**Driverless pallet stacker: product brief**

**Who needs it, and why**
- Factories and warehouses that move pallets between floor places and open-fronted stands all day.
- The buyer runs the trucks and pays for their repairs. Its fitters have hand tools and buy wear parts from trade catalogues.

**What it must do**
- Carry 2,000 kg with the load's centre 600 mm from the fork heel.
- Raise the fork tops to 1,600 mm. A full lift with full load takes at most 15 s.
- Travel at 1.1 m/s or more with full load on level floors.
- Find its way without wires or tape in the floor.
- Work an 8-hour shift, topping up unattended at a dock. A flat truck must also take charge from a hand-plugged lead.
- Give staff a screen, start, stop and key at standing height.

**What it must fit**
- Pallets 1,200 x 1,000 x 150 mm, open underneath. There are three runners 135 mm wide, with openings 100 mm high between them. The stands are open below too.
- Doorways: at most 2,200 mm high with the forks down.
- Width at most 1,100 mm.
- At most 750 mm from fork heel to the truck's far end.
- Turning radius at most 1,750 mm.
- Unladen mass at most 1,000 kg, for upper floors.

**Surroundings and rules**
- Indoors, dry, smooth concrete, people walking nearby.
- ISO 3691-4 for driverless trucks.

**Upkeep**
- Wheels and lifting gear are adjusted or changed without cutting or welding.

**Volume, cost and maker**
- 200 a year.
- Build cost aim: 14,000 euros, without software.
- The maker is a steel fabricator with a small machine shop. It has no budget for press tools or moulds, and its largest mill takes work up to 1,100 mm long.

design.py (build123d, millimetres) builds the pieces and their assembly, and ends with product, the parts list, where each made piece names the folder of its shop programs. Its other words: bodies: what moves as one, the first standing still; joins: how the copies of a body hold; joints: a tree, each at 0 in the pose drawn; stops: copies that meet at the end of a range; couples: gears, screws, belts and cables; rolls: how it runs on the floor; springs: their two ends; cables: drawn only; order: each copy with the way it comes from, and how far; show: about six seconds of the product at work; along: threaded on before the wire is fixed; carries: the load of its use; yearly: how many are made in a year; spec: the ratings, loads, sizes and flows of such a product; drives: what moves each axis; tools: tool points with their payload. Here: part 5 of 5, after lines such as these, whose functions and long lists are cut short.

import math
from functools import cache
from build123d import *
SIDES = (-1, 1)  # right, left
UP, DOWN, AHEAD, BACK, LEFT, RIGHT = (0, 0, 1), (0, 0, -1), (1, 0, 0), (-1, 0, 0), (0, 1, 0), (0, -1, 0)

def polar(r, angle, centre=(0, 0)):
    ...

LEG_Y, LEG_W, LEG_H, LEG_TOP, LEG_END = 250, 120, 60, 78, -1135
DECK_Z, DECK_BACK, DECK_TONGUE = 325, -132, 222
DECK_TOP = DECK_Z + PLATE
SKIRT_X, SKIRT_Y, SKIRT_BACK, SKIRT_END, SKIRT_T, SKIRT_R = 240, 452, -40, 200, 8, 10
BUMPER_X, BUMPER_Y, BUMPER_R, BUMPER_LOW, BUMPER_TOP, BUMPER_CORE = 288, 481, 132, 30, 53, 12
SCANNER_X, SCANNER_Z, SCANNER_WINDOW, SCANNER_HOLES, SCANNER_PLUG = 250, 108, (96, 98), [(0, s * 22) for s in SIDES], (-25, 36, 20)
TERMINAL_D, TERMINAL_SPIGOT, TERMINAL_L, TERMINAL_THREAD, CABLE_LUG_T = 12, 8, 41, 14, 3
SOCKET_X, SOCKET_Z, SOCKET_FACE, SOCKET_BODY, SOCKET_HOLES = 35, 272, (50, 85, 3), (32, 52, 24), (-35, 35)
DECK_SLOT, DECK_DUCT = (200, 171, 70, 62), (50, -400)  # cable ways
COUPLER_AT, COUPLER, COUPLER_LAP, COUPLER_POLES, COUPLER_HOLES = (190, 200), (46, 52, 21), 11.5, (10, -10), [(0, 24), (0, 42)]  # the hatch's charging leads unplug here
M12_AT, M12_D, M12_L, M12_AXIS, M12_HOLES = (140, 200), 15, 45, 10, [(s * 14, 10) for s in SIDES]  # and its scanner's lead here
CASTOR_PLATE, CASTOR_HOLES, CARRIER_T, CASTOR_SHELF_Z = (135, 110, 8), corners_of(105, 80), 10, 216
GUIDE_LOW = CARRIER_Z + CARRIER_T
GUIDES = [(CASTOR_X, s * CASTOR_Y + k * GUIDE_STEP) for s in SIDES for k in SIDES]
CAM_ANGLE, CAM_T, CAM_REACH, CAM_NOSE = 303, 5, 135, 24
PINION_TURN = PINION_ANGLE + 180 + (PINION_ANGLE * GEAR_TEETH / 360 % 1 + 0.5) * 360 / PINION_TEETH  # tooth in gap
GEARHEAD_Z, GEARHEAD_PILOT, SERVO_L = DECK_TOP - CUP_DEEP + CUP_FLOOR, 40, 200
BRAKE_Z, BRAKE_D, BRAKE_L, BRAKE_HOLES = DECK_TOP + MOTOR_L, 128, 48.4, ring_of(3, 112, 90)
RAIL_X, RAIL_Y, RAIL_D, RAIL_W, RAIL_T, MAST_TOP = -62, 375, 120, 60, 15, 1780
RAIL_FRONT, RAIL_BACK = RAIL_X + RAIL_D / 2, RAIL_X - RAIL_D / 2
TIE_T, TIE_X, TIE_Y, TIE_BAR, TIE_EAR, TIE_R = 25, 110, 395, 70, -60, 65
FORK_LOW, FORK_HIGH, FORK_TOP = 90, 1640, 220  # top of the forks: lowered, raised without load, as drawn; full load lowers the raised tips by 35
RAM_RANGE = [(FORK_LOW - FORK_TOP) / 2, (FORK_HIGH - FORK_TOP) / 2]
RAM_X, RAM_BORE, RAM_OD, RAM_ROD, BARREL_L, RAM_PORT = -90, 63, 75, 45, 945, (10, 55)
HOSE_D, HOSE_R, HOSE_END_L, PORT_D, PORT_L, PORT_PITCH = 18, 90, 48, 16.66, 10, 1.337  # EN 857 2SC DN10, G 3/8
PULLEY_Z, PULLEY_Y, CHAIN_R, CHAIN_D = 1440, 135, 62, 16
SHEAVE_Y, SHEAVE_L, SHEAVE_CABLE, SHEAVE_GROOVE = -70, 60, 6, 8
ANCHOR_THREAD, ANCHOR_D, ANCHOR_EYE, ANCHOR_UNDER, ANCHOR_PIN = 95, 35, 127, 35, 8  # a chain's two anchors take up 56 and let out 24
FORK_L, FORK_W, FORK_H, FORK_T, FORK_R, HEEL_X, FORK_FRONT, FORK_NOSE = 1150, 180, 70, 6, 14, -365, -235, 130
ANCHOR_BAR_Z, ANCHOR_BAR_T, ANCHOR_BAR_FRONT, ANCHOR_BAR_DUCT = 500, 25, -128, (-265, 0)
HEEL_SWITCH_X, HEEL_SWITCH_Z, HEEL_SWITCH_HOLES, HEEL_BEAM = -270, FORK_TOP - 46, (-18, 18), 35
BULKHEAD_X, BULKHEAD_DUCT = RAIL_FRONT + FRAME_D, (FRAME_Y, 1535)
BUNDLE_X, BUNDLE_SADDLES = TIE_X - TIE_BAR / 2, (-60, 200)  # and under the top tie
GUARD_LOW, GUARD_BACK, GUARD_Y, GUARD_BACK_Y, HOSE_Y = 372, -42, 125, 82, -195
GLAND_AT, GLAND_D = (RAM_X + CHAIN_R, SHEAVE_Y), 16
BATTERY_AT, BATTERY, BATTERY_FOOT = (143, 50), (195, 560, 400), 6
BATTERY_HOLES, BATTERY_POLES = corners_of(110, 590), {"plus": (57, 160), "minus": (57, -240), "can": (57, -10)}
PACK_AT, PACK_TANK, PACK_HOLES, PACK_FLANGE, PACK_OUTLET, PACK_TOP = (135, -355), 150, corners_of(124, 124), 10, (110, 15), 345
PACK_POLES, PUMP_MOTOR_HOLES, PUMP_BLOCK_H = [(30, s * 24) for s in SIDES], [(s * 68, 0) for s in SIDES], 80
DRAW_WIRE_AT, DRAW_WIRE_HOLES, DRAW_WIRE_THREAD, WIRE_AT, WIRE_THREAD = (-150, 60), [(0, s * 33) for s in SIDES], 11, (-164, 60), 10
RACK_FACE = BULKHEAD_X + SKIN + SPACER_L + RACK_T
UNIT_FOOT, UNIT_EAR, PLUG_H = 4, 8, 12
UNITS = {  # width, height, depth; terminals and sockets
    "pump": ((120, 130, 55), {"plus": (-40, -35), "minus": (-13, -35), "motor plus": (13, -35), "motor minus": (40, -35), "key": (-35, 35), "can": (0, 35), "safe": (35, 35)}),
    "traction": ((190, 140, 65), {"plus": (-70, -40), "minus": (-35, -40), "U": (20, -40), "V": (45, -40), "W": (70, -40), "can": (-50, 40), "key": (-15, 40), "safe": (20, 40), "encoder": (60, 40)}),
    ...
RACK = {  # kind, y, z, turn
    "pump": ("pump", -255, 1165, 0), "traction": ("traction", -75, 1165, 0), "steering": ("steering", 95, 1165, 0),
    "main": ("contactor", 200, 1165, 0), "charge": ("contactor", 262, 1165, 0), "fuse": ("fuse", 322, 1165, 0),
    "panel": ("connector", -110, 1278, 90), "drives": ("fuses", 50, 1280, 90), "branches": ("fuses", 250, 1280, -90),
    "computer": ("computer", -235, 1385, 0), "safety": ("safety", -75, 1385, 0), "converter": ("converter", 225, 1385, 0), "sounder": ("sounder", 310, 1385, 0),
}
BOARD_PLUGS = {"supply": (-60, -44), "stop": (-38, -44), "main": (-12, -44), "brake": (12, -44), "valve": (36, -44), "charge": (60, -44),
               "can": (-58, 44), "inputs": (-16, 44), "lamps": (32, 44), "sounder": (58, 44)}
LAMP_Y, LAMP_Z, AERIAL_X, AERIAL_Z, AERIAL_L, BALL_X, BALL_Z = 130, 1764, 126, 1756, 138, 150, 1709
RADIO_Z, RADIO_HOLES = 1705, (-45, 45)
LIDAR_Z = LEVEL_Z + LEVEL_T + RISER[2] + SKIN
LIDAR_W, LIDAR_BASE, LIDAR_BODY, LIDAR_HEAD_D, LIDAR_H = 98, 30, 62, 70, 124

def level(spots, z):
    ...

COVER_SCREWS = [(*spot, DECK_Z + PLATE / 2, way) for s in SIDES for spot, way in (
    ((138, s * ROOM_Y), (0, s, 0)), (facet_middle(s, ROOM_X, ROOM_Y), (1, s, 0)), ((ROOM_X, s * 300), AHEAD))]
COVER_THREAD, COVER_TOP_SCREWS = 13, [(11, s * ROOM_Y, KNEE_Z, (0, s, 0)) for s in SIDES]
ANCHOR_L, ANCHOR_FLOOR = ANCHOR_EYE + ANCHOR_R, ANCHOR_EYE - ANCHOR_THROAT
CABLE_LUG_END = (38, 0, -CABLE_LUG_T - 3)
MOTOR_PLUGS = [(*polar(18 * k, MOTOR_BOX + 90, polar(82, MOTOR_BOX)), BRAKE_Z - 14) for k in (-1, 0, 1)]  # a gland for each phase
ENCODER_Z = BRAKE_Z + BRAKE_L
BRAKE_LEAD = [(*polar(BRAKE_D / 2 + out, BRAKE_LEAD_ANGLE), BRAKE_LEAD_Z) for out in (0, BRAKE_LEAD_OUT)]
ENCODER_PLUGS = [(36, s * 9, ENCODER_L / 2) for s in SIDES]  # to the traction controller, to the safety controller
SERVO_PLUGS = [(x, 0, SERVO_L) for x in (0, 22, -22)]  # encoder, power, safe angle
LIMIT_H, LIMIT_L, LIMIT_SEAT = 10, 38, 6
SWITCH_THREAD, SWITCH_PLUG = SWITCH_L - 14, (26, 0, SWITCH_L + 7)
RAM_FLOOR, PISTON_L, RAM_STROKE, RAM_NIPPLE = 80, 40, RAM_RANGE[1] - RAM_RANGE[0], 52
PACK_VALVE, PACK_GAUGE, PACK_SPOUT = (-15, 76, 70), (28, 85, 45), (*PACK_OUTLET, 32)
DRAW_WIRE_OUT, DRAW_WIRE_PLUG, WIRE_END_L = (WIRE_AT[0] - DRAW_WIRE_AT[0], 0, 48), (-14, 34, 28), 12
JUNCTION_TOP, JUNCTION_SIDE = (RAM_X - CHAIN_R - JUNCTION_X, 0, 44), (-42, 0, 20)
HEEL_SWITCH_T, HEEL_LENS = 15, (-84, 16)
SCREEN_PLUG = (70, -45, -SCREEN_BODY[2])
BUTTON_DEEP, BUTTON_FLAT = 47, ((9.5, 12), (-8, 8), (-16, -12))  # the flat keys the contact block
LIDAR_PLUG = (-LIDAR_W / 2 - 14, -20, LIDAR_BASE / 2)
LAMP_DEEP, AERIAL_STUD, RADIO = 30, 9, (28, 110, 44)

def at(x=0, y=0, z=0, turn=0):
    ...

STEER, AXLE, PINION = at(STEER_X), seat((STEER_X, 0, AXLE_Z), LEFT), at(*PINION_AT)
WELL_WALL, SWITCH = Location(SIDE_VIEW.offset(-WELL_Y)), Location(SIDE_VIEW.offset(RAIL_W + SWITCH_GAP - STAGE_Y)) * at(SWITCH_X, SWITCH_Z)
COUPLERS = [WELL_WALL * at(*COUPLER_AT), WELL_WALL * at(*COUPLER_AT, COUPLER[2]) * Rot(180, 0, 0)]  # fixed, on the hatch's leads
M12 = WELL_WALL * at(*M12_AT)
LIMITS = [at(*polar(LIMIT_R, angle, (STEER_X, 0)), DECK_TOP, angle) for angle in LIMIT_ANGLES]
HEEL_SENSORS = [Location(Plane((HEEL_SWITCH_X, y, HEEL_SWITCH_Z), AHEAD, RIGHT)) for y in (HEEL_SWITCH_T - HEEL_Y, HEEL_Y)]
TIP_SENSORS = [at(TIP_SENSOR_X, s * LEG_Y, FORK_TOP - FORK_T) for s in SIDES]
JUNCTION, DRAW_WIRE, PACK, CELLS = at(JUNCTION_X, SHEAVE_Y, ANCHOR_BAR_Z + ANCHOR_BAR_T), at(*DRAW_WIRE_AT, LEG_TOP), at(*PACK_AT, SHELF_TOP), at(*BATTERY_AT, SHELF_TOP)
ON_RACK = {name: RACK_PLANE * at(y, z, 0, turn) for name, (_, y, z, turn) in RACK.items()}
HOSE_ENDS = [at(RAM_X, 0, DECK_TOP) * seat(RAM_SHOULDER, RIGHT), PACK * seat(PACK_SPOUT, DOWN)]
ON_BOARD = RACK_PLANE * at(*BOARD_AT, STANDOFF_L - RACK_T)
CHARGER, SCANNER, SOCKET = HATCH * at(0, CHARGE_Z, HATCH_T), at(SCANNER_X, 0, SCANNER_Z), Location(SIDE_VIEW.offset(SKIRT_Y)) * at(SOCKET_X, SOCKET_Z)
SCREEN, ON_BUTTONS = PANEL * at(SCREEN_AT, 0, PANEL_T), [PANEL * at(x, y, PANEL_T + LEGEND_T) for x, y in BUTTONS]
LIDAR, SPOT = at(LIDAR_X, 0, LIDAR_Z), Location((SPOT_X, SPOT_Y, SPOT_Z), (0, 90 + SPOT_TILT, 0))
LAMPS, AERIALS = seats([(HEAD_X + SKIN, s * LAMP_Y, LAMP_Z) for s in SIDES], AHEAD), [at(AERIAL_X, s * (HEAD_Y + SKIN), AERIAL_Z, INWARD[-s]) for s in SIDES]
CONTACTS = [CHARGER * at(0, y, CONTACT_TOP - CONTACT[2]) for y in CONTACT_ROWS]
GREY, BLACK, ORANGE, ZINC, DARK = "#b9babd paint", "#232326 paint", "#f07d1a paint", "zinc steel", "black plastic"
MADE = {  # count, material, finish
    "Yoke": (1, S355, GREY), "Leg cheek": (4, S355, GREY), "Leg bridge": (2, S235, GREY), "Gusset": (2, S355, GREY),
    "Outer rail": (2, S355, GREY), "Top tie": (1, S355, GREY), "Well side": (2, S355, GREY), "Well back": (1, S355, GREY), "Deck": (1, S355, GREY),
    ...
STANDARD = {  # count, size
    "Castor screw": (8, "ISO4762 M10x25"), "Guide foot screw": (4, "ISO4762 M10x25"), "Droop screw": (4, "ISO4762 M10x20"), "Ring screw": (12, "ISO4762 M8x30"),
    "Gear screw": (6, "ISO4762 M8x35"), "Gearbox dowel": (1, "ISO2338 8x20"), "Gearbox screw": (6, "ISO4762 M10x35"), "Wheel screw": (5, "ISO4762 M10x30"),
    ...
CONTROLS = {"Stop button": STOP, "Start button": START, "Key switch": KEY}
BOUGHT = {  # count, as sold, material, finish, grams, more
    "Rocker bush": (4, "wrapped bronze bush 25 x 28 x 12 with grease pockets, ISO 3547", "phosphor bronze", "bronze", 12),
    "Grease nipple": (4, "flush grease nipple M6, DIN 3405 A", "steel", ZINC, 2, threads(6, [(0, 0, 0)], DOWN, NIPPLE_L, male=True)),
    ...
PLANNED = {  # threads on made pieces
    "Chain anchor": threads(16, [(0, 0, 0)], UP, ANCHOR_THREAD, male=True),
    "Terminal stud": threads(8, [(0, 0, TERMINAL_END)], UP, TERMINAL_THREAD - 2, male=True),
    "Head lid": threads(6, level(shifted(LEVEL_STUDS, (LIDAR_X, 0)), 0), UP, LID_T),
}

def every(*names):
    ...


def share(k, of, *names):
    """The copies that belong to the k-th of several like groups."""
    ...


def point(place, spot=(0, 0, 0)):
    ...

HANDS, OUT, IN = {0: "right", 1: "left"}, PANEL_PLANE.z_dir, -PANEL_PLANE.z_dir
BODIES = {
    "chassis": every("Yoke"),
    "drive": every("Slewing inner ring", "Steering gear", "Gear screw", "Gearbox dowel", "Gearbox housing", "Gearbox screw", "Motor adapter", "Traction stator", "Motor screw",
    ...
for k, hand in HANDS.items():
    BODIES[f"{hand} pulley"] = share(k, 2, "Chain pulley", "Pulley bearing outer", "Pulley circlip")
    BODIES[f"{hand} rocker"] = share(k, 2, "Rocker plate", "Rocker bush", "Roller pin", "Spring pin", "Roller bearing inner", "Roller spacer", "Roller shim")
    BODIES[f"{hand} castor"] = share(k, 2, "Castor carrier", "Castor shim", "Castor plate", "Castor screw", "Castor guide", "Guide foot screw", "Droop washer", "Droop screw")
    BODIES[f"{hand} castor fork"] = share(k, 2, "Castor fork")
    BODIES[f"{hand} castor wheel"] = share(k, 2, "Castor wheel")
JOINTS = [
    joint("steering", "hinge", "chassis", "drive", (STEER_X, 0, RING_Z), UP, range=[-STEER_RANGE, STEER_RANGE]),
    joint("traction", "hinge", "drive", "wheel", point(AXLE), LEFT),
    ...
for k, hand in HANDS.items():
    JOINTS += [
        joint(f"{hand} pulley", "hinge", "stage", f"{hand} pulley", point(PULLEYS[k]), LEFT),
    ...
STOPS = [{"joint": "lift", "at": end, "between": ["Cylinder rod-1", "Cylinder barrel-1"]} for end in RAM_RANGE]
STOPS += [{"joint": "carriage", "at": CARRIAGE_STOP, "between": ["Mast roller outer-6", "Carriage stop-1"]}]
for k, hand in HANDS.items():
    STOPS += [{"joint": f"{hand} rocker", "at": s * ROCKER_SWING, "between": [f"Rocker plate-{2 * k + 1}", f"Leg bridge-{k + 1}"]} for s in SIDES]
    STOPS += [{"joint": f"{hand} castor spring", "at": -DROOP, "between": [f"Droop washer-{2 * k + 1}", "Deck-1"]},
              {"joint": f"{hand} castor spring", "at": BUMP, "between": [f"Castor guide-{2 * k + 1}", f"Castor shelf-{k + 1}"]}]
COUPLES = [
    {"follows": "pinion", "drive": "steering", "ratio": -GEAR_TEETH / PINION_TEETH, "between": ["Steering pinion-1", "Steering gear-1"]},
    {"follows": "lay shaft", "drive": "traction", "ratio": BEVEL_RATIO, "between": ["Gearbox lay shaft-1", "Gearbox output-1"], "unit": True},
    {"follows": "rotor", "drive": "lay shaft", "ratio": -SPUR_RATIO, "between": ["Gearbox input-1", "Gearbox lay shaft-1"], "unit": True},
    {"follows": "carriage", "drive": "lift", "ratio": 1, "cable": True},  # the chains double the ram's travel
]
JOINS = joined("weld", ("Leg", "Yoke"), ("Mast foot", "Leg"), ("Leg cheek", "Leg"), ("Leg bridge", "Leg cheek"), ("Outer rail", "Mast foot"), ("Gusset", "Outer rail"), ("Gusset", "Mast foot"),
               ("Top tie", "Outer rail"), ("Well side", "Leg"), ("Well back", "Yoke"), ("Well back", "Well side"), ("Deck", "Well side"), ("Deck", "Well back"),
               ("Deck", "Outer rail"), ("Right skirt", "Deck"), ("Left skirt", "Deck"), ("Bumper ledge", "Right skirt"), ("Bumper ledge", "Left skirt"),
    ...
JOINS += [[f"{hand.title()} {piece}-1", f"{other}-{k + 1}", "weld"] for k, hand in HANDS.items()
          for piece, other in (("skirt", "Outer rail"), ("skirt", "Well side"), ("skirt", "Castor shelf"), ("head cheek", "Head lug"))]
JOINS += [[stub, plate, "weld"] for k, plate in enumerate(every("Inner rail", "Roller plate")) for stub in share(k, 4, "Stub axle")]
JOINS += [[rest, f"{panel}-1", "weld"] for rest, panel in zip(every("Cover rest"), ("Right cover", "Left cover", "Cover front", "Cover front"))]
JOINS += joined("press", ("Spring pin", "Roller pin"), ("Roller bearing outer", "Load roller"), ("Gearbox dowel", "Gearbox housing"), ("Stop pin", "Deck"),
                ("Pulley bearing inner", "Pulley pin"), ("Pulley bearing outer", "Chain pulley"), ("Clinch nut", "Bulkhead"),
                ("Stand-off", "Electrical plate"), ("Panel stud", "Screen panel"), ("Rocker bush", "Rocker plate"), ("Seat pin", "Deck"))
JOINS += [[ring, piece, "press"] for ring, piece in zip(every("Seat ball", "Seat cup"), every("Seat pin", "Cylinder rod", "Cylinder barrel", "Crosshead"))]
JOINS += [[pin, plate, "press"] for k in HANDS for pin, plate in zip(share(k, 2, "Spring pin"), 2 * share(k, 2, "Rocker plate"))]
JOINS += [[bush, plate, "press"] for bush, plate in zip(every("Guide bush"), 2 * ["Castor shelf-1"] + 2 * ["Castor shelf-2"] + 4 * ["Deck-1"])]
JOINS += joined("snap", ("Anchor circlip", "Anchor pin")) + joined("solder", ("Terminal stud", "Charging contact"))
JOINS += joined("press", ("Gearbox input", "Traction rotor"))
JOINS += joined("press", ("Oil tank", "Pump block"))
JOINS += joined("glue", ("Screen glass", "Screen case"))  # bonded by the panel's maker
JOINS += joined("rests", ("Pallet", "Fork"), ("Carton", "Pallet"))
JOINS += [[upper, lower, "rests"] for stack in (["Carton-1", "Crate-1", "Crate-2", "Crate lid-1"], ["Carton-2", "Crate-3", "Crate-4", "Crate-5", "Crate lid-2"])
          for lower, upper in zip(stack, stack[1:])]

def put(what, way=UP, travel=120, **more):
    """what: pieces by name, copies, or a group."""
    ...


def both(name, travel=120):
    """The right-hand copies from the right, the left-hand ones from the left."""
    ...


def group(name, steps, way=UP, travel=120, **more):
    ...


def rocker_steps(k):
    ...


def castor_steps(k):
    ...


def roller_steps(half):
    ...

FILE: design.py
def anchor_steps(half):
    """The steps that fit the anchors, and those that later pin the chains to them."""
    pins = [put(share(2 * half + k, 4, name), path=[(0, s * travel, 0), (0, 0, 1500)]) for name, travel in (("Anchor pin", 55), ("Anchor circlip", -15)) for k, s in enumerate(SIDES)]
    return [*group(f"anchors {half + 1}", [put(share(half, 2, "Chain anchor")), put(share(half, 2, "Anchor lock nut"), DOWN, 80)]),
            put(share(half, 2, "Anchor nut"), DOWN, 40), put(share(half, 2, "Split pin"), AHEAD, 30)], pins


def pulley_steps(k):
    way = (0, SIDES[k], 0)
    steps = [put(f"Chain pulley-{k + 1}"), *[put(share(2 * k + n, 4, "Pulley bearing inner", "Pulley bearing outer"), way, 60) for n in range(2)], put(f"Pulley circlip-{k + 1}", way, 20)]
    return group(f"{HANDS[k]} pulley", steps, way, 60) + [put(f"Pin circlip-{k + 1}", way, 20)]


# Each weldment is drilled and painted before anything is fitted to it, and the screws of drive, mast and running gear go in with thread locker;
# chains, hose and cables are laid before the cover goes on, and the plugs of cover and hatch go in while these stand in front of the truck. None of this has a step of its own
ORDER = [
    put("Yoke"), *both("Leg"), *both("Mast foot"), put("Leg cheek"), put("Leg bridge"), put("Outer rail"), put("Gusset", BACK),
    *group("drive box", [put("Well back"), put("Well side", UP, 320), put("Castor shelf", AHEAD, 200), put("Right skirt", RIGHT, 280), put("Left skirt", LEFT, 280),
                         put("Bumper ledge", DOWN), put("Deck")], AHEAD, 420),
    put("Frame bar"), put("Pillar"), put("Top tie", AHEAD), put(share(0, 2, "Guide bush"), UP, 30), put(share(1, 2, "Guide bush")), put("Stop pin"), put("Seat pin"),
    *group("height switch", [put("Height switch"), put("Switch nut-1", LEFT, 60)], RIGHT, 50), put("Switch nut-2", LEFT, 40),
    put(["Hatch socket", "Hatch plug"], RIGHT, 30), put("Hatch socket screw", RIGHT, 40), put(["Scanner socket", "Scanner plug"], RIGHT, 30), put("Scanner socket screw", RIGHT, 30),
    *anchor_steps(0)[0], *rocker_steps(0), *rocker_steps(1), *castor_steps(0), *castor_steps(1), put("Droop washer"), put("Droop screw"),

    put(["Slewing outer ring", "Slewing inner ring"], DOWN, 330), put("Ring screw", DOWN),
    put("Steering gear", DOWN, 310), put("Gear screw", DOWN),
    *group("wheel gear", [put(["Gearbox housing", "Gearbox input", "Gearbox lay shaft", "Gearbox output"]), put("Gearbox dowel", UP, 40), put(["Drive wheel centre", "Drive tyre"], LEFT), put("Wheel screw", LEFT)], DOWN, 310),
    put("Gearbox screw", DOWN), put("Motor adapter"), put(["Traction stator", "Traction rotor"]), put("Motor screw", UP, 200),
    put("Steering cam", (*polar(1, CAM_ANGLE), 0), 40), put("Cam screw", UP, 200), put("Brake disc"), put("Brake body"), put("Brake screw"),
    put(["Encoder case", "Encoder hub"]), put("Encoder screw"),
    *group("steering drive", [put("Gearhead cup"), put(["Steering servo", "Steering output"]), put("Gearhead screw", DOWN, 60), put("Pinion key", (*polar(1, PINION_TURN), 0), 20),
                              put("Steering pinion", DOWN, 40), put("Pinion washer", DOWN, 20), put("Pinion screw", DOWN, 20)]),
    put("Cup screw", path=[(0, 0, 220), (300, 0, 0)]), put("Limit sensor"), put("Limit screw"),

    *group("guard", [put("Motor guard"), put("Hose grommet", AHEAD, 20)], path=[(0, 0, 330), (400, 0, 0)]), put(every("Frame screw")[0:2] + every("Frame screw")[4:6], AHEAD, 20),
    put("Battery shelf", AHEAD, 340), put("Shelf screw"), put("Cable gland"), put("Height encoder"), put("Height encoder screw"),
    *group("ram", [put(["Cylinder barrel", "Cylinder rod"]), put(share(0, 2, "Seat ball", "Seat cup"), DOWN, 30)], UP, 1500),
    put("Stay sleeve"), put("Stay washer"), put("Stay screw"), put("Hose end-1", RIGHT, 30),
    *group("inner stage", [put("Inner rail"), put(["Lower tie", "Upper tie"], AHEAD), *roller_steps(0)], UP, 1700),
    *group("carriage", [put("Fork"), put("Fork nose", BACK), put("Fork doubler", DOWN), put("Carriage plate"), put("Toe plate", AHEAD), put("Heel post"), put("Roller plate"), put("Anchor bar", AHEAD, 320), put("Carriage cap"),
                        put("Backrest hoop"), *roller_steps(1), *anchor_steps(1)[0], put("Junction box"), put("Junction screw"), *both("Heel sensor"), *both("Heel sensor screw"),
                        put("Tip sensor", DOWN), put("Tip sensor screw"), put("Wire end", DOWN, 20)], UP, 1700),
    put("Carriage stop"), *[put(share(k, 2, "Stop screw"), (0, -s, 0), 70) for k, s in enumerate(SIDES)],
    *group("crosshead", [put("Crosshead"), put(share(1, 2, "Seat ball", "Seat cup"), DOWN, 50), put("Pulley pin", LEFT, 220), put("Pin set screw"), put("Cable sheave", RIGHT, 130), put("Sheave circlip", RIGHT, 70),
                         *pulley_steps(0), *pulley_steps(1)], UP, 450),
    put("Crosshead screw", AHEAD), put("Rod screw", BACK), *anchor_steps(0)[1], *anchor_steps(1)[1], put("Keeper sleeve"), put("Chain keeper"), put("Keeper screw"),

    *group("bulkhead", [put("Bulkhead"), put("Clinch nut-1", LEFT, 20), put("Clinch nut-2", RIGHT, 20), put("Mast grommet", AHEAD, 20)], AHEAD, 300),
    put(every("Frame screw")[2:4] + every("Frame screw")[6:8], AHEAD, 20),
    *group("power pack", [put(["Pump block", "Oil tank", "Pump motor"]), put("Pump motor screw", UP, 280)], UP, 280), put("Pump screw", path=[(0, 0, 400), (300, 0, 0)]),
    put("Hose end-2", DOWN, 60), put("Spacer", AHEAD),
    *group("electrics", [put("Electrical plate"), put("Stand-off", BACK), put(["Pump controller", "Traction controller", "Steering controller", "Contactor", "Main fuse", "Drive fuses", "Branch fuses",
           "Panel connector", "Computer", "Safety controller", "Converter", "Sounder", "Interface board"], AHEAD), put(["Unit screw", "Board screw"], AHEAD)], AHEAD, 250),
    put("Plate screw", AHEAD), put("Battery", AHEAD, 250), put("Battery screw", path=[(0, 0, 25), (250, 0, 0)]),

    put(["Bumper", "Bumper carrier"], path=[(0, 0, -8), (350, 0, 0)]), put("Bumper screw", UP, 30),
    *group("hatch", [put("Service hatch"), put("Scanner shelf", AHEAD), put("Scanner pocket", BACK), put("Scanner grommet", LEFT, 20), put(["Scanner base", "Scanner hood"], AHEAD),
                     put("Scanner screw", DOWN, 20), put("Charging block", AHEAD), put("Charging block screw", BACK),
                     *[step for k in range(2) for step in group(f"contact {k + 1}", [put(f"Charging contact-{k + 1}"), put(f"Terminal stud-{k + 1}", BACK)], AHEAD)],
                     put("Contact screw", AHEAD), put("Contact nut", BACK), put("Cable lug", BACK), put("Terminal nut", BACK)], AHEAD),
    put("Hatch screw", AHEAD), put("Service socket", RIGHT), put("Socket screw", RIGHT),

    *group("head", [put("Head shell"), put("Right head cheek", RIGHT), put("Left head cheek", LEFT), put("Head lug"), put("Head lamp", AHEAD), put("Lamp nut", BACK, 35), *both("Aerial"),
                    put("Aerial nut-1", LEFT, 20), put("Aerial nut-2", RIGHT, 20), put("Knob screw", path=[(0, -80, 0), (0, 0, 120)]), put("Knob stalk", LEFT), put("Ball knob", LEFT), put("Radio"),
                    put("Radio screw", BACK), put("Head lid"), put("Lug screw")], AHEAD, 200),
    put("Lid screw"), put("Levelling stud"), put(share(0, 3, "Levelling nut")), put(share(1, 3, "Levelling nut")),
    *group("lidar", [put("Levelling plate"), put("Lidar riser"), put("Lidar hood"), put(["Lidar base", "Lidar body", "Lidar head"]), put("Lidar screw", DOWN)]),
    put(share(2, 3, "Levelling nut"), UP, 10), put("Spot bracket", DOWN, 60), put("Bracket screw", DOWN, 60), put(["Spot housing", "Spot lens"], DOWN, 60), *both("Spot screw", 12),
    put("Cable saddle-1", AHEAD), put(every("Saddle screw")[:2], AHEAD), put(every("Cable saddle")[1:], DOWN, 40), put(every("Saddle screw")[2:], DOWN, 40),

    *group("cover", [put("Cover front"), put("Right cover", RIGHT), put("Left cover", LEFT), put("Cover rest", UP, 30),
                     *group("panel", [put("Screen panel"), put("Panel stud", OUT), put(["Screen case", "Screen glass"], OUT), put("Screen screw", IN), put("Legend ring", OUT),
                                      *[put(names, OUT) for names in (["Stop button body", "Stop button head"], ["Start button body", "Start button cap"], ["Key switch body", "Key switch key"])],
                                      put("Button nut", IN), put([f"{name} contacts" for name in CONTROLS], IN)], OUT), put("Panel nut", IN)], AHEAD, 320),

    *[put(copy, screw[3], 20) for copy, screw in zip(every("Cover screw"), COVER_SCREWS + COVER_TOP_SCREWS)],
    put("Pallet"), put("Carton"), *[put(copy) for copy in every("Crate")], put("Crate lid"),
]


# Cables. The ties that hold them to frame, shelf and forks are left out

def cable(d, *corners, finish="black rubber", radius=None):
    """Straight runs with bends of 3.5 d, or of radius; a name among the corners is the body that carries those after it."""
    body, spots = "chassis", []
    for corner in corners:
        if isinstance(corner, str):
            body = corner
        elif not spots or (Vector(corner) - spots[-1][1]).length > 1:
            spots.append((body, Vector(corner)))
    ways = [(b - a).normalized() for (_, a), (_, b) in zip(spots, spots[1:])]
    through = [(*spots[0], ways[0])]
    for (body, corner), before, after in zip(spots[1:], ways, ways[1:]):
        back = (radius or 3.5 * d) * math.tan(math.radians(before.get_angle(after) / 2))
        through += [(body, corner - before * back, before)] + [(body, corner + after * back, after)] * (back > 0.5)
    through.append((*spots[-1], ways[-1]))
    return {"d": d, "finish": finish, "through": [[body, [round(v, 2) for v in spot], [round(v, 4) for v in way]] for body, spot, way in through]}


def plug(name, pin):
    if name == "board":
        return point(ON_BOARD, (*BOARD_PLUGS[pin], 8))
    (_, _, deep), pins = UNITS[RACK[name][0]]
    return point(ON_RACK[name], (*pins[pin], deep + PLUG_H))


def pole(name):
    return point(CELLS, (*BATTERY_POLES[name], BATTERY[2] + PLUG_H))


def ahead(x, spot):
    return (x, *spot[1:])


def link(d, a, b, **more):
    """From one terminal of the electrical plate to another."""
    x = max(max(a[0], b[0]) + 3.5 * d + 2, RACK_FACE + 81 + d / 2)
    return cable(d, a, ahead(x, a), ahead(x, b), b, **more)


def rise(d, corners, end, **more):
    """Straight up from the last corner, and across to a terminal."""
    x, y, _ = corners[-1]
    return cable(d, *corners, (x, y, end[2]), ahead(max(x, end[0] + 4.5 * d), end), end, **more)


def from_mast(d, corners, joins_at, lane, end):
    """Along under the top tie, down the left rail, and through the bulkhead."""
    x, y, z = RAIL_FRONT + 10 + lane[1], BULKHEAD_DUCT[0] + lane[0], BULKHEAD_DUCT[1] + lane[1]
    bundle = [(BUNDLE_X + lane[0], along, MAST_TOP - TIE_T - 10 + lane[1]) for along in (joins_at, y)]
    return cable(d, *corners, *bundle, (x, y, 1660), (x, y, z), (100, y, z), (147, y, 1470), (147, y, end[2]), ahead(147, end), end)


def from_panel(d, place, spot, lane):
    """A hanging loop to the cover's plug, with 350 to spare for drawing the cover off."""
    y, end = point(place, spot)[1], plug("panel", "cover")
    return cable(d, point(place, spot), point(place, Vector(spot) - (0, 0, 7 * d)), (lane, y, 1290), (lane, y, 1090), (lane, end[1], 1090), ahead(lane, end), end)


def spiral(x, y, top, r=18, turns=10, pitch=24):
    """The wound length of a spiral cable that hangs at x, y."""
    slope = -pitch / (2 * math.pi * r)
    coils = [["chassis", [round(v, 2) for v in (*polar(r, 90 * k, (x - r, y)), top - k * pitch / 4)], [round(v, 4) for v in Vector(*polar(1, 90 * k + 90), slope).normalized()]]
             for k in range(1, 4 * turns)]
    return [["chassis", [x, y - r, top + r], DOWN], *coils, ["chassis", [x, y + r, top - turns * pitch - r], DOWN]]


def over_pulley(y):
    return [["stage", [RAM_X + x * CHAIN_R, y, PULLEY_Z + z * CHAIN_R], [z, 0, -x]] for x, z in ((-1, 0), (0, 1), (1, 0))]


def chain(y):
    eye = ANCHOR_L - ANCHOR_UNDER
    return {"d": CHAIN_D, "finish": "blackened steel",
            "through": [["carriage", [RAM_X - CHAIN_R, y, ANCHOR_BAR_Z + eye], UP], *over_pulley(y), ["chassis", [RAM_X + CHAIN_R, y, DECK_Z + eye], DOWN]]}


def steering_loop(d, start, height, lane, end):
    """A slack bow from the turning motor to the riser."""
    return rise(d, ["drive", *start, (*start[-1][:2], height), "chassis", (start[-1][0], -150, height), (250, -150, height), (250, 130, height), (lane[0], 225, height), (*lane, height)], end)


def to_junction(start):
    side, z = point(JUNCTION, JUNCTION_SIDE), start[-1][2]
    return cable(4, "carriage", *start, (start[-1][0], math.copysign(200, start[-1][1]), z), (-262, SHEAVE_Y, z), (-262, SHEAVE_Y, side[2]), side)


def hatch_loop(lug, y, low, end, **more):
    """A hanging loop to the hatch's plug: the hatch comes 150 forward, and a hand reaches in to pull the plug."""
    return cable(11, lug, (LUG_LANE, y, lug[2]), (LUG_LANE, y, low), (*end[:2], low), end, **more)


RED, BLUE, SIGNAL = {"finish": "red rubber"}, {"finish": "blue rubber"}, {"finish": "grey rubber"}
RAM_INLET, PUMP_OUTLET = [point(place, (0, 0, HOSE_END_L)) for place in HOSE_ENDS]
CONTACT_LUGS = [point(place * at(z=-TERMINAL_L), CABLE_LUG_END) for place in CONTACTS]
LUG_LANE = CONTACT_LUGS[0][0]
SOCKET_LEADS = [[(SOCKET_X + 8, SOCKET_BODY[2] - SKIRT_Y, SOCKET_Z + z), (DECK_DUCT[0] + x, DECK_DUCT[1] + y, SOCKET_Z + z)]
                for x, y, z in ((0, 4, -11), (0, -4, 11), (-6, 0, 0))]  # minus, plus, pilot
HEIGHT_LEAD_AT = (DECK_BACK - 18, 190)  # the height encoder's lead rises here, and bends clear of the deck's edge
LIDAR_LEAD_X = TIE_X - TIE_BAR - 8  # the lidar's lead drops here, clear of the top tie's edge
COUPLER_IN, COUPLER_OUT = [[point(place, (x, COUPLER[1], COUPLER[2] / 2)) for x in COUPLER_POLES] for place in COUPLERS[::-1]]  # plus, minus
M12_IN, M12_OUT = [point(M12, (0, s * M12_L, M12_AXIS)) for s in SIDES]
SCANNER_LEAD, SWITCH_LEAD = point(SCANNER, SCANNER_PLUG), point(SWITCH, SWITCH_PLUG)

# A spiral cable, stretched as fitted: it keeps itself on the sheave, and gives 100 as the chains stretch and wear.
# Under the shelf it follows the guard's back and left flank, outside the sweep of the drive's leads
CARRIAGE_CABLE = rise(SHEAVE_CABLE, [(*GLAND_AT, 700), *level([GLAND_AT, (GLAND_AT[0], -SHEAVE_Y), (152, 150), (152, 383)], 612)], plug("safety", "forks"))
CARRIAGE_CABLE["through"][:0] = [["carriage", point(JUNCTION, JUNCTION_TOP), UP], *over_pulley(SHEAVE_Y), *spiral(*GLAND_AT, 1030)]

# Rails. Battery, 24 V (25.6 nominal), 210 Ah: 250 A fuse and main contactor on 70 mm2 (d 15) to the drive fuses. From these, traction (80 A, 220 A peak; 100 A fuse) and
#   pump (160 A, 250 A peak; 175 A fuse) on 35 mm2 (d 11), steering (22 A, 60 A peak; 30 A fuse) on 10 mm2 (d 7). Each controller has its own return; none goes through the chassis.
#   While the pump runs the truck creeps, with traction held to 40 A: 222 A in all.
# Branch fuses, ahead of the contactor. 125 A: charging contactor, hatch plug, studs and plates (24 V 100 A). 60 A: the socket in the skirt, on 10 mm2, which charges a flat or switched-off
#   truck (50 A). 15 A: control, 24 V 8 A, through the isolated converter to computer, safety controller (which feeds the scanner) and interface board; the board makes its own 5 V.
# The key switches the converter on, and feeds the three controllers' key inputs: these supply their logic and precharge their capacitors before the contactor may close.
# Traction motor: three single cores of 35 mm2, and its encoder's absolute track, from the traction controller through the steering bows: the rotor's angle is known
#   at key-on, with the brake still shut. Steering servo: 3 x 4 mm2 (d 12), and its encoder, from the steering controller.
# Pump motor: pump controller. Charging contactor, lamps, spotlight, sounder: board outputs.
# Stop circuit, two channels (ISO 3691-4, PL d). Stop button, bumper and scanner each have an input pair on the safety controller. Two of its outputs hold the safe torque off of
#   traction and steering and the pump's enable. Two more hold a force-guided relay each on the board, whose contacts in series feed main contactor, brake and lowering valve.
#   It reads back both relays' break contacts and the contactor's mirror contact, and refuses a restart if one has stuck.
#   It also takes speed and direction from the traction encoder's second output, the steering angle from the servo encoder's, and an input pair each from the height switch and
#   the two tip sensors (junction box, cable over the sheave). It stops the truck above 0.3 m/s with the forks over 300 or going forks first, and going forks first when a tip sensor
#   sees an obstacle; speed and angle choose the scanner's field. A plug in the charging socket opens its pilot switch, and drives and brake stay off. A broken lead acts likewise.
# Start button, limit sensors, pressure transmitter, and the tip and heel sensors (passed on at the safety controller): board inputs. Screen and buttons pass the panel connector.
# Lidar, radio, screen: computer. CAN joins computer, board, the three controllers, battery and height encoder. The encoder's wire hangs on the carriage: forks that stand still
#   while the valve is open mean slack chains, and the valve shuts.
CABLES = [
    *[chain(s * PULLEY_Y) for s in SIDES],  # leaf chains BL634, 3 x 4, 75 kN each against 10.5 kN, with an inner link at each end; drawn as cords
    cable(HOSE_D, PUMP_OUTLET, (*PUMP_OUTLET[:2], 560), (PUMP_OUTLET[0], HOSE_Y, RAM_INLET[2]), (RAM_INLET[0], HOSE_Y, RAM_INLET[2]), RAM_INLET, radius=HOSE_R),
    cable(1, point(DRAW_WIRE, DRAW_WIRE_OUT), "carriage", (*WIRE_AT, ANCHOR_BAR_Z - WIRE_END_L), finish="steel"),

    rise(15, [pole("plus")], plug("fuse", "in"), **RED), link(15, plug("fuse", "out"), plug("main", "in"), **RED), link(15, plug("main", "out"), plug("drives", "bus"), **RED),
    *[link(d, plug("drives", k + 1), plug(name, "plus"), **RED) for k, (d, name) in enumerate(((7, "steering"), (11, "traction"), (11, "pump")))],
    rise(11, [pole("minus")], plug("traction", "minus")), rise(11, [pole("minus")], plug("pump", "minus")), rise(7, [pole("minus")], plug("steering", "minus")),
    *[rise(11, [point(PACK, (*spot, PACK_TOP))], plug("pump", pin), **more) for spot, pin, more in zip(PACK_POLES[::-1], ("motor plus", "motor minus"), (RED, BLUE))],
    link(15, plug("fuse", "out"), plug("branches", "bus"), **RED),
    hatch_loop(CONTACT_LUGS[1], 112, 90, COUPLER_IN[0], **RED), hatch_loop(CONTACT_LUGS[0], 88, 70, COUPLER_IN[1]),
    rise(11, [COUPLER_OUT[0], (*COUPLER_OUT[0][:2], 480), (170, 398, 480)], plug("charge", "in"), **RED),
    link(11, plug("charge", "out"), plug("branches", 1), **RED),
    rise(11, [COUPLER_OUT[1], (*COUPLER_OUT[1][:2], 450), (186, 410, 450)], plug("traction", "minus")),
    *[rise(d, [*lead, (*lead[1][:2], 1030 + 8 * k), (205, lead[1][1], 1030 + 8 * k)], end, **more) for k, (d, lead, end, more) in
      enumerate(zip((7, 7, 4), SOCKET_LEADS, (plug("pump", "minus"), plug("branches", 3), plug("safety", "pilot")), ({}, RED, SIGNAL)))],
    link(5, plug("branches", 2), plug("converter", "plus"), **RED), rise(5, [pole("minus")], plug("converter", "minus")),
    *[link(5, plug("converter", "out"), plug(name, "supply")) for name in ("board", "computer", "safety")],
    link(5, plug("branches", 2), plug("panel", "key"), **RED),
    *[link(5, plug(a, "key"), plug(b, "key"), **RED) for a, b in (("panel", "converter"), ("converter", "steering"), ("steering", "traction"), ("traction", "pump"))],

    *[steering_loop(11, [point(STEER, gland)], 548 + 12 * k, (170 + 12 * k, 383), plug("traction", phase)) for k, (gland, phase) in enumerate(zip(MOTOR_PLUGS, "WVU"))],
    *[steering_loop(6, [point(STEER * at(z=ENCODER_Z), Vector(spot) + (x, 0, 0)) for x in (0, 30)], z, lane, end)
      for spot, z, lane, end in zip(ENCODER_PLUGS, (618, 628), ((152, 398), (197, 398)), (plug("traction", "encoder"), plug("safety", "speed")))],
    steering_loop(5, [point(STEER * at(z=BRAKE_Z), spot) for spot in BRAKE_LEAD], 590, (183, 396), plug("board", "brake")),
    *[rise(d, [point(PINION, Vector(spot) + (0, 0, GEARHEAD_Z)), (*point(PINION, spot)[:2], z), (*lane, z)], plug(*pin))
      for d, spot, z, lane, pin in zip((6, 12, 6), SERVO_PLUGS, (575, 560, 602), ((146, 391), (150, 413), (173, 414)), (("steering", "encoder"), ("steering", "motor"), ("safety", "angle")))],
    rise(5, [SWITCH_LEAD, ahead(200, SWITCH_LEAD), (200, SWITCH_LEAD[1], 380), (160, 175, 380), (160, 391, 380)], plug("safety", "height"), **SIGNAL),
    rise(4, [point(LIMITS[0], (LIMIT_L / 2, 0, 5)), point(LIMITS[0], (LIMIT_L / 2 + 20, 0, 5)), *level([(-40, -180), (255, -180), (255, 200), (138, 215), (138, 413)], DECK_TOP + 5)],
         plug("board", "inputs"), **SIGNAL),
    rise(4, [point(LIMITS[1], (LIMIT_L / 2, 0, 5)), point(LIMITS[1], (LIMIT_L / 2 + 24, 0, 5)), *level([(246, 130), (246, 210), (180, 222), (162, 413)], DECK_TOP + 5)], plug("board", "inputs"), **SIGNAL),
    CARRIAGE_CABLE, link(5, plug("safety", "forks"), plug("board", "inputs"), **SIGNAL),
    *[to_junction([point(place, (38, 0, HEEL_SWITCH_T / 2)), point(place, (58, 0, HEEL_SWITCH_T / 2)), (HEEL_SWITCH_X + 58, point(place, (0, 0, HEEL_SWITCH_T / 2))[1], 385)])
      for s, place in zip(SIDES, HEEL_SENSORS)],
    *[to_junction([point(place, (21, 0, -9)), point(place, (50, 0, -9)), point(place, (110, s * 64, -3)), *[(-204, s * (LEG_Y + 64), z) for z in (FORK_TOP - FORK_T - 3, 370)]])
      for s, place in zip(SIDES, TIP_SENSORS)],
    rise(5, [point(DRAW_WIRE, DRAW_WIRE_PLUG), point(DRAW_WIRE, Vector(DRAW_WIRE_PLUG) + (0, 30, 0)), (*HEIGHT_LEAD_AT, LEG_TOP + DRAW_WIRE_PLUG[2]),
             *level([HEIGHT_LEAD_AT, (10, HEIGHT_LEAD_AT[1]), (45, 238), (132, 238), (132, 383)], DECK_TOP + 6)], plug("board", "can"), **SIGNAL),
    cable(5, point(PACK, PACK_VALVE), (*point(PACK, PACK_VALVE)[:2], 1280), (135, plug("board", "valve")[1], 1280), ahead(135, plug("board", "valve")), plug("board", "valve")),
    rise(5, [point(PACK, PACK_GAUGE), point(PACK, Vector(PACK_GAUGE) + (0, 20, 0))], plug("board", "inputs"), **SIGNAL),

    link(4, plug("board", "main"), plug("main", "coil")), link(4, plug("board", "charge"), plug("charge", "coil")), link(4, plug("board", "sounder"), plug("sounder", "in")),
    *[link(5, plug(a, "can"), plug(b, "can"), **SIGNAL) for a, b in (("computer", "pump"), ("pump", "traction"), ("traction", "steering"), ("steering", "board"))],
    rise(5, [pole("can")], plug("traction", "can"), **SIGNAL),
    link(5, plug("computer", "safety"), plug("safety", "computer"), **SIGNAL), link(6, plug("safety", "board"), plug("board", "stop"), **SIGNAL),
    *[link(5, plug("safety", "drives"), plug(name, "safe"), **SIGNAL) for name in ("traction", "steering", "pump")], link(4, plug("safety", "mirror"), plug("main", "mirror"), **SIGNAL),
    cable(6, SCANNER_LEAD, *level([(SCANNER_LEAD[0], 66), (196, 96)], SCANNER_LEAD[2]), (196, 96, 235), (176, 140, 235), (176, 140, 110), (*M12_IN[:2], 110), M12_IN, **SIGNAL),  # a loop, likewise
    rise(6, [M12_OUT, (*M12_OUT[:2], 262), (175, 180, 300), (175, 180, 420), (140, 225, 420), (140, 398, 420)], plug("safety", "scanner"), **SIGNAL),
    rise(5, [(SKIRT_X, 180, 40), (220, 180, 40), (220, 180, 400), (140, 235, 400), (140, 383, 400)], plug("safety", "bumper"), **SIGNAL),
    from_panel(6, SCREEN, SCREEN_PLUG, 225), *[from_panel(5, place, (0, 0, -BUTTON_DEEP), 233 + 7 * k) for k, place in enumerate(ON_BUTTONS)],
    link(6, plug("panel", "screen"), plug("computer", "screen")), link(5, plug("panel", "stop"), plug("safety", "stop"), **SIGNAL), link(5, plug("panel", "start"), plug("board", "inputs"), **SIGNAL),

    from_mast(6, [point(LIDAR, LIDAR_PLUG), ahead(LIDAR_LEAD_X, point(LIDAR, LIDAR_PLUG)), (LIDAR_LEAD_X, LIDAR_PLUG[1], 1736)], 40, (-6, 3), plug("computer", "lidar")),
    from_mast(6, [(127, RADIO[1] / 2, RADIO_Z), (127, 90, RADIO_Z), (127, 115, 1746), (100, 135, 1744)], 160, (0, -5), plug("computer", "radio")),
    *[from_mast(4, [point(place, (0, 0, -LAMP_DEEP)), point(place, (0, 0, -LAMP_DEEP - 20)), (135, s * LAMP_Y, 1746), (100, s * LAMP_Y, 1746)], s * LAMP_Y + 30, (7, 4 * s), plug("board", "lamps"))
      for s, place in zip(SIDES, LAMPS)],
    from_mast(5, [point(SPOT, (0, 26, -28)), point(SPOT, (0, 66, -28))], -180, (1, 5), plug("board", "lamps")),
    *[cable(3, point(place, (0, -AERIAL_STUD, 0)), (AERIAL_X, s * 40, AERIAL_Z), (AERIAL_X, s * 40, RADIO_Z + RADIO[2] / 2)) for s, place in zip(SIDES, AERIALS)],
]

PAYLOAD, LOAD_CENTRE, RELIEF_BAR = 2000, 600, 160
product = {
    "name": "Driverless pallet stacker",
    "yearly": 200,
    "pieces": {
        **{name: {"folder": name.lower().replace(" ", "_"), "material": material, "finish": finish, **PLANNED.get(name, {})} for name, (_, material, finish) in MADE.items()},
        **{name: {"bought": size, "finish": ZINC} for name, (_, size) in STANDARD.items()},
        **{name: {"bought": sold, "material": material, "finish": finish, "grams": grams, **(more[0] if more else {})} for name, (_, sold, material, finish, grams, *more) in BOUGHT.items()},
    },
    "bodies": BODIES,
    "joins": JOINS,
    "joints": JOINTS,
    "stops": STOPS,
    "couples": COUPLES,
    "springs": [{"copy": copy, "from": [f"{HANDS[k // 2]} castor", (*spot, GUIDE_LOW)], "to": ["chassis", (*spot, CASTOR_SHELF_Z)]} for k, (copy, spot) in enumerate(zip(every("Castor spring"), GUIDES))],
    "drives": [
        {"joint": "steering", "by": ["Steering servo-1", "Steering output-1"], "rated": 150, "peak": 300, "speed": 60},
        {"joint": "traction", "by": ["Traction stator-1", "Traction rotor-1"], "rated": 120, "peak": 350, "speed": 640, "brake": True},
        {"joint": "lift", "by": ["Cylinder barrel-1", "Cylinder rod-1"], "rated": 46000, "peak": 49800, "speed": 58, "brake": True},  # 148 and 160 bar; its brake is the shut valve
    ],
    "tools": [{"on": "Fork-1", "at": (HEEL_X - LOAD_CENTRE, 0, FORK_TOP), "payload_kg": PAYLOAD}],
    "rolls": {"along": AHEAD, "driven_by": "traction",
              "wheels": [["traction", "Drive tyre-1"], *[[f"load roller {k + 1}", copy] for k, copy in enumerate(every("Load roller"))],
                         *[[f"{hand} castor wheel", f"Castor wheel-{k + 1}"] for k, hand in HANDS.items()]]},
    "carries": [{"on": every("Fork"), "newtons": round(9.81 * PAYLOAD)}],
    "cables": CABLES,
    "order": ORDER,
    "show": [
        {"move": {"traction": 240}, "seconds": 1}, {"move": {"steering": 80}, "seconds": 0.6}, {"move": {"steering": 0}, "seconds": 0.5},
        {"move": {"lift": RAM_RANGE[1]}, "seconds": 1.6}, {"move": {"traction": 0}, "seconds": 1}, {"move": {"lift": 0}, "seconds": 1.4},
    ],
    "spec": {"grams": 930000, "size": [None, 2 * BUMPER_Y, LIDAR_Z + LIDAR_H], "volts": 24, "watts": 4900, "ip": 20, "run_hours": 8,  # the mass is an estimate
             "loads": [{"in": "Cylinder barrel-1", "bar": RELIEF_BAR}],
             # from the cylinder's port to the piston; pump and valves lie inside the power pack
             "flows": [{"of": "oil", "bar": RELIEF_BAR, "in": point(HOSE_ENDS[0], (0, 0, HOSE_END_L - 3)), "out": (RAM_X, 0, DECK_TOP + RAM_FLOOR + 10), "bore": 8}]},
}
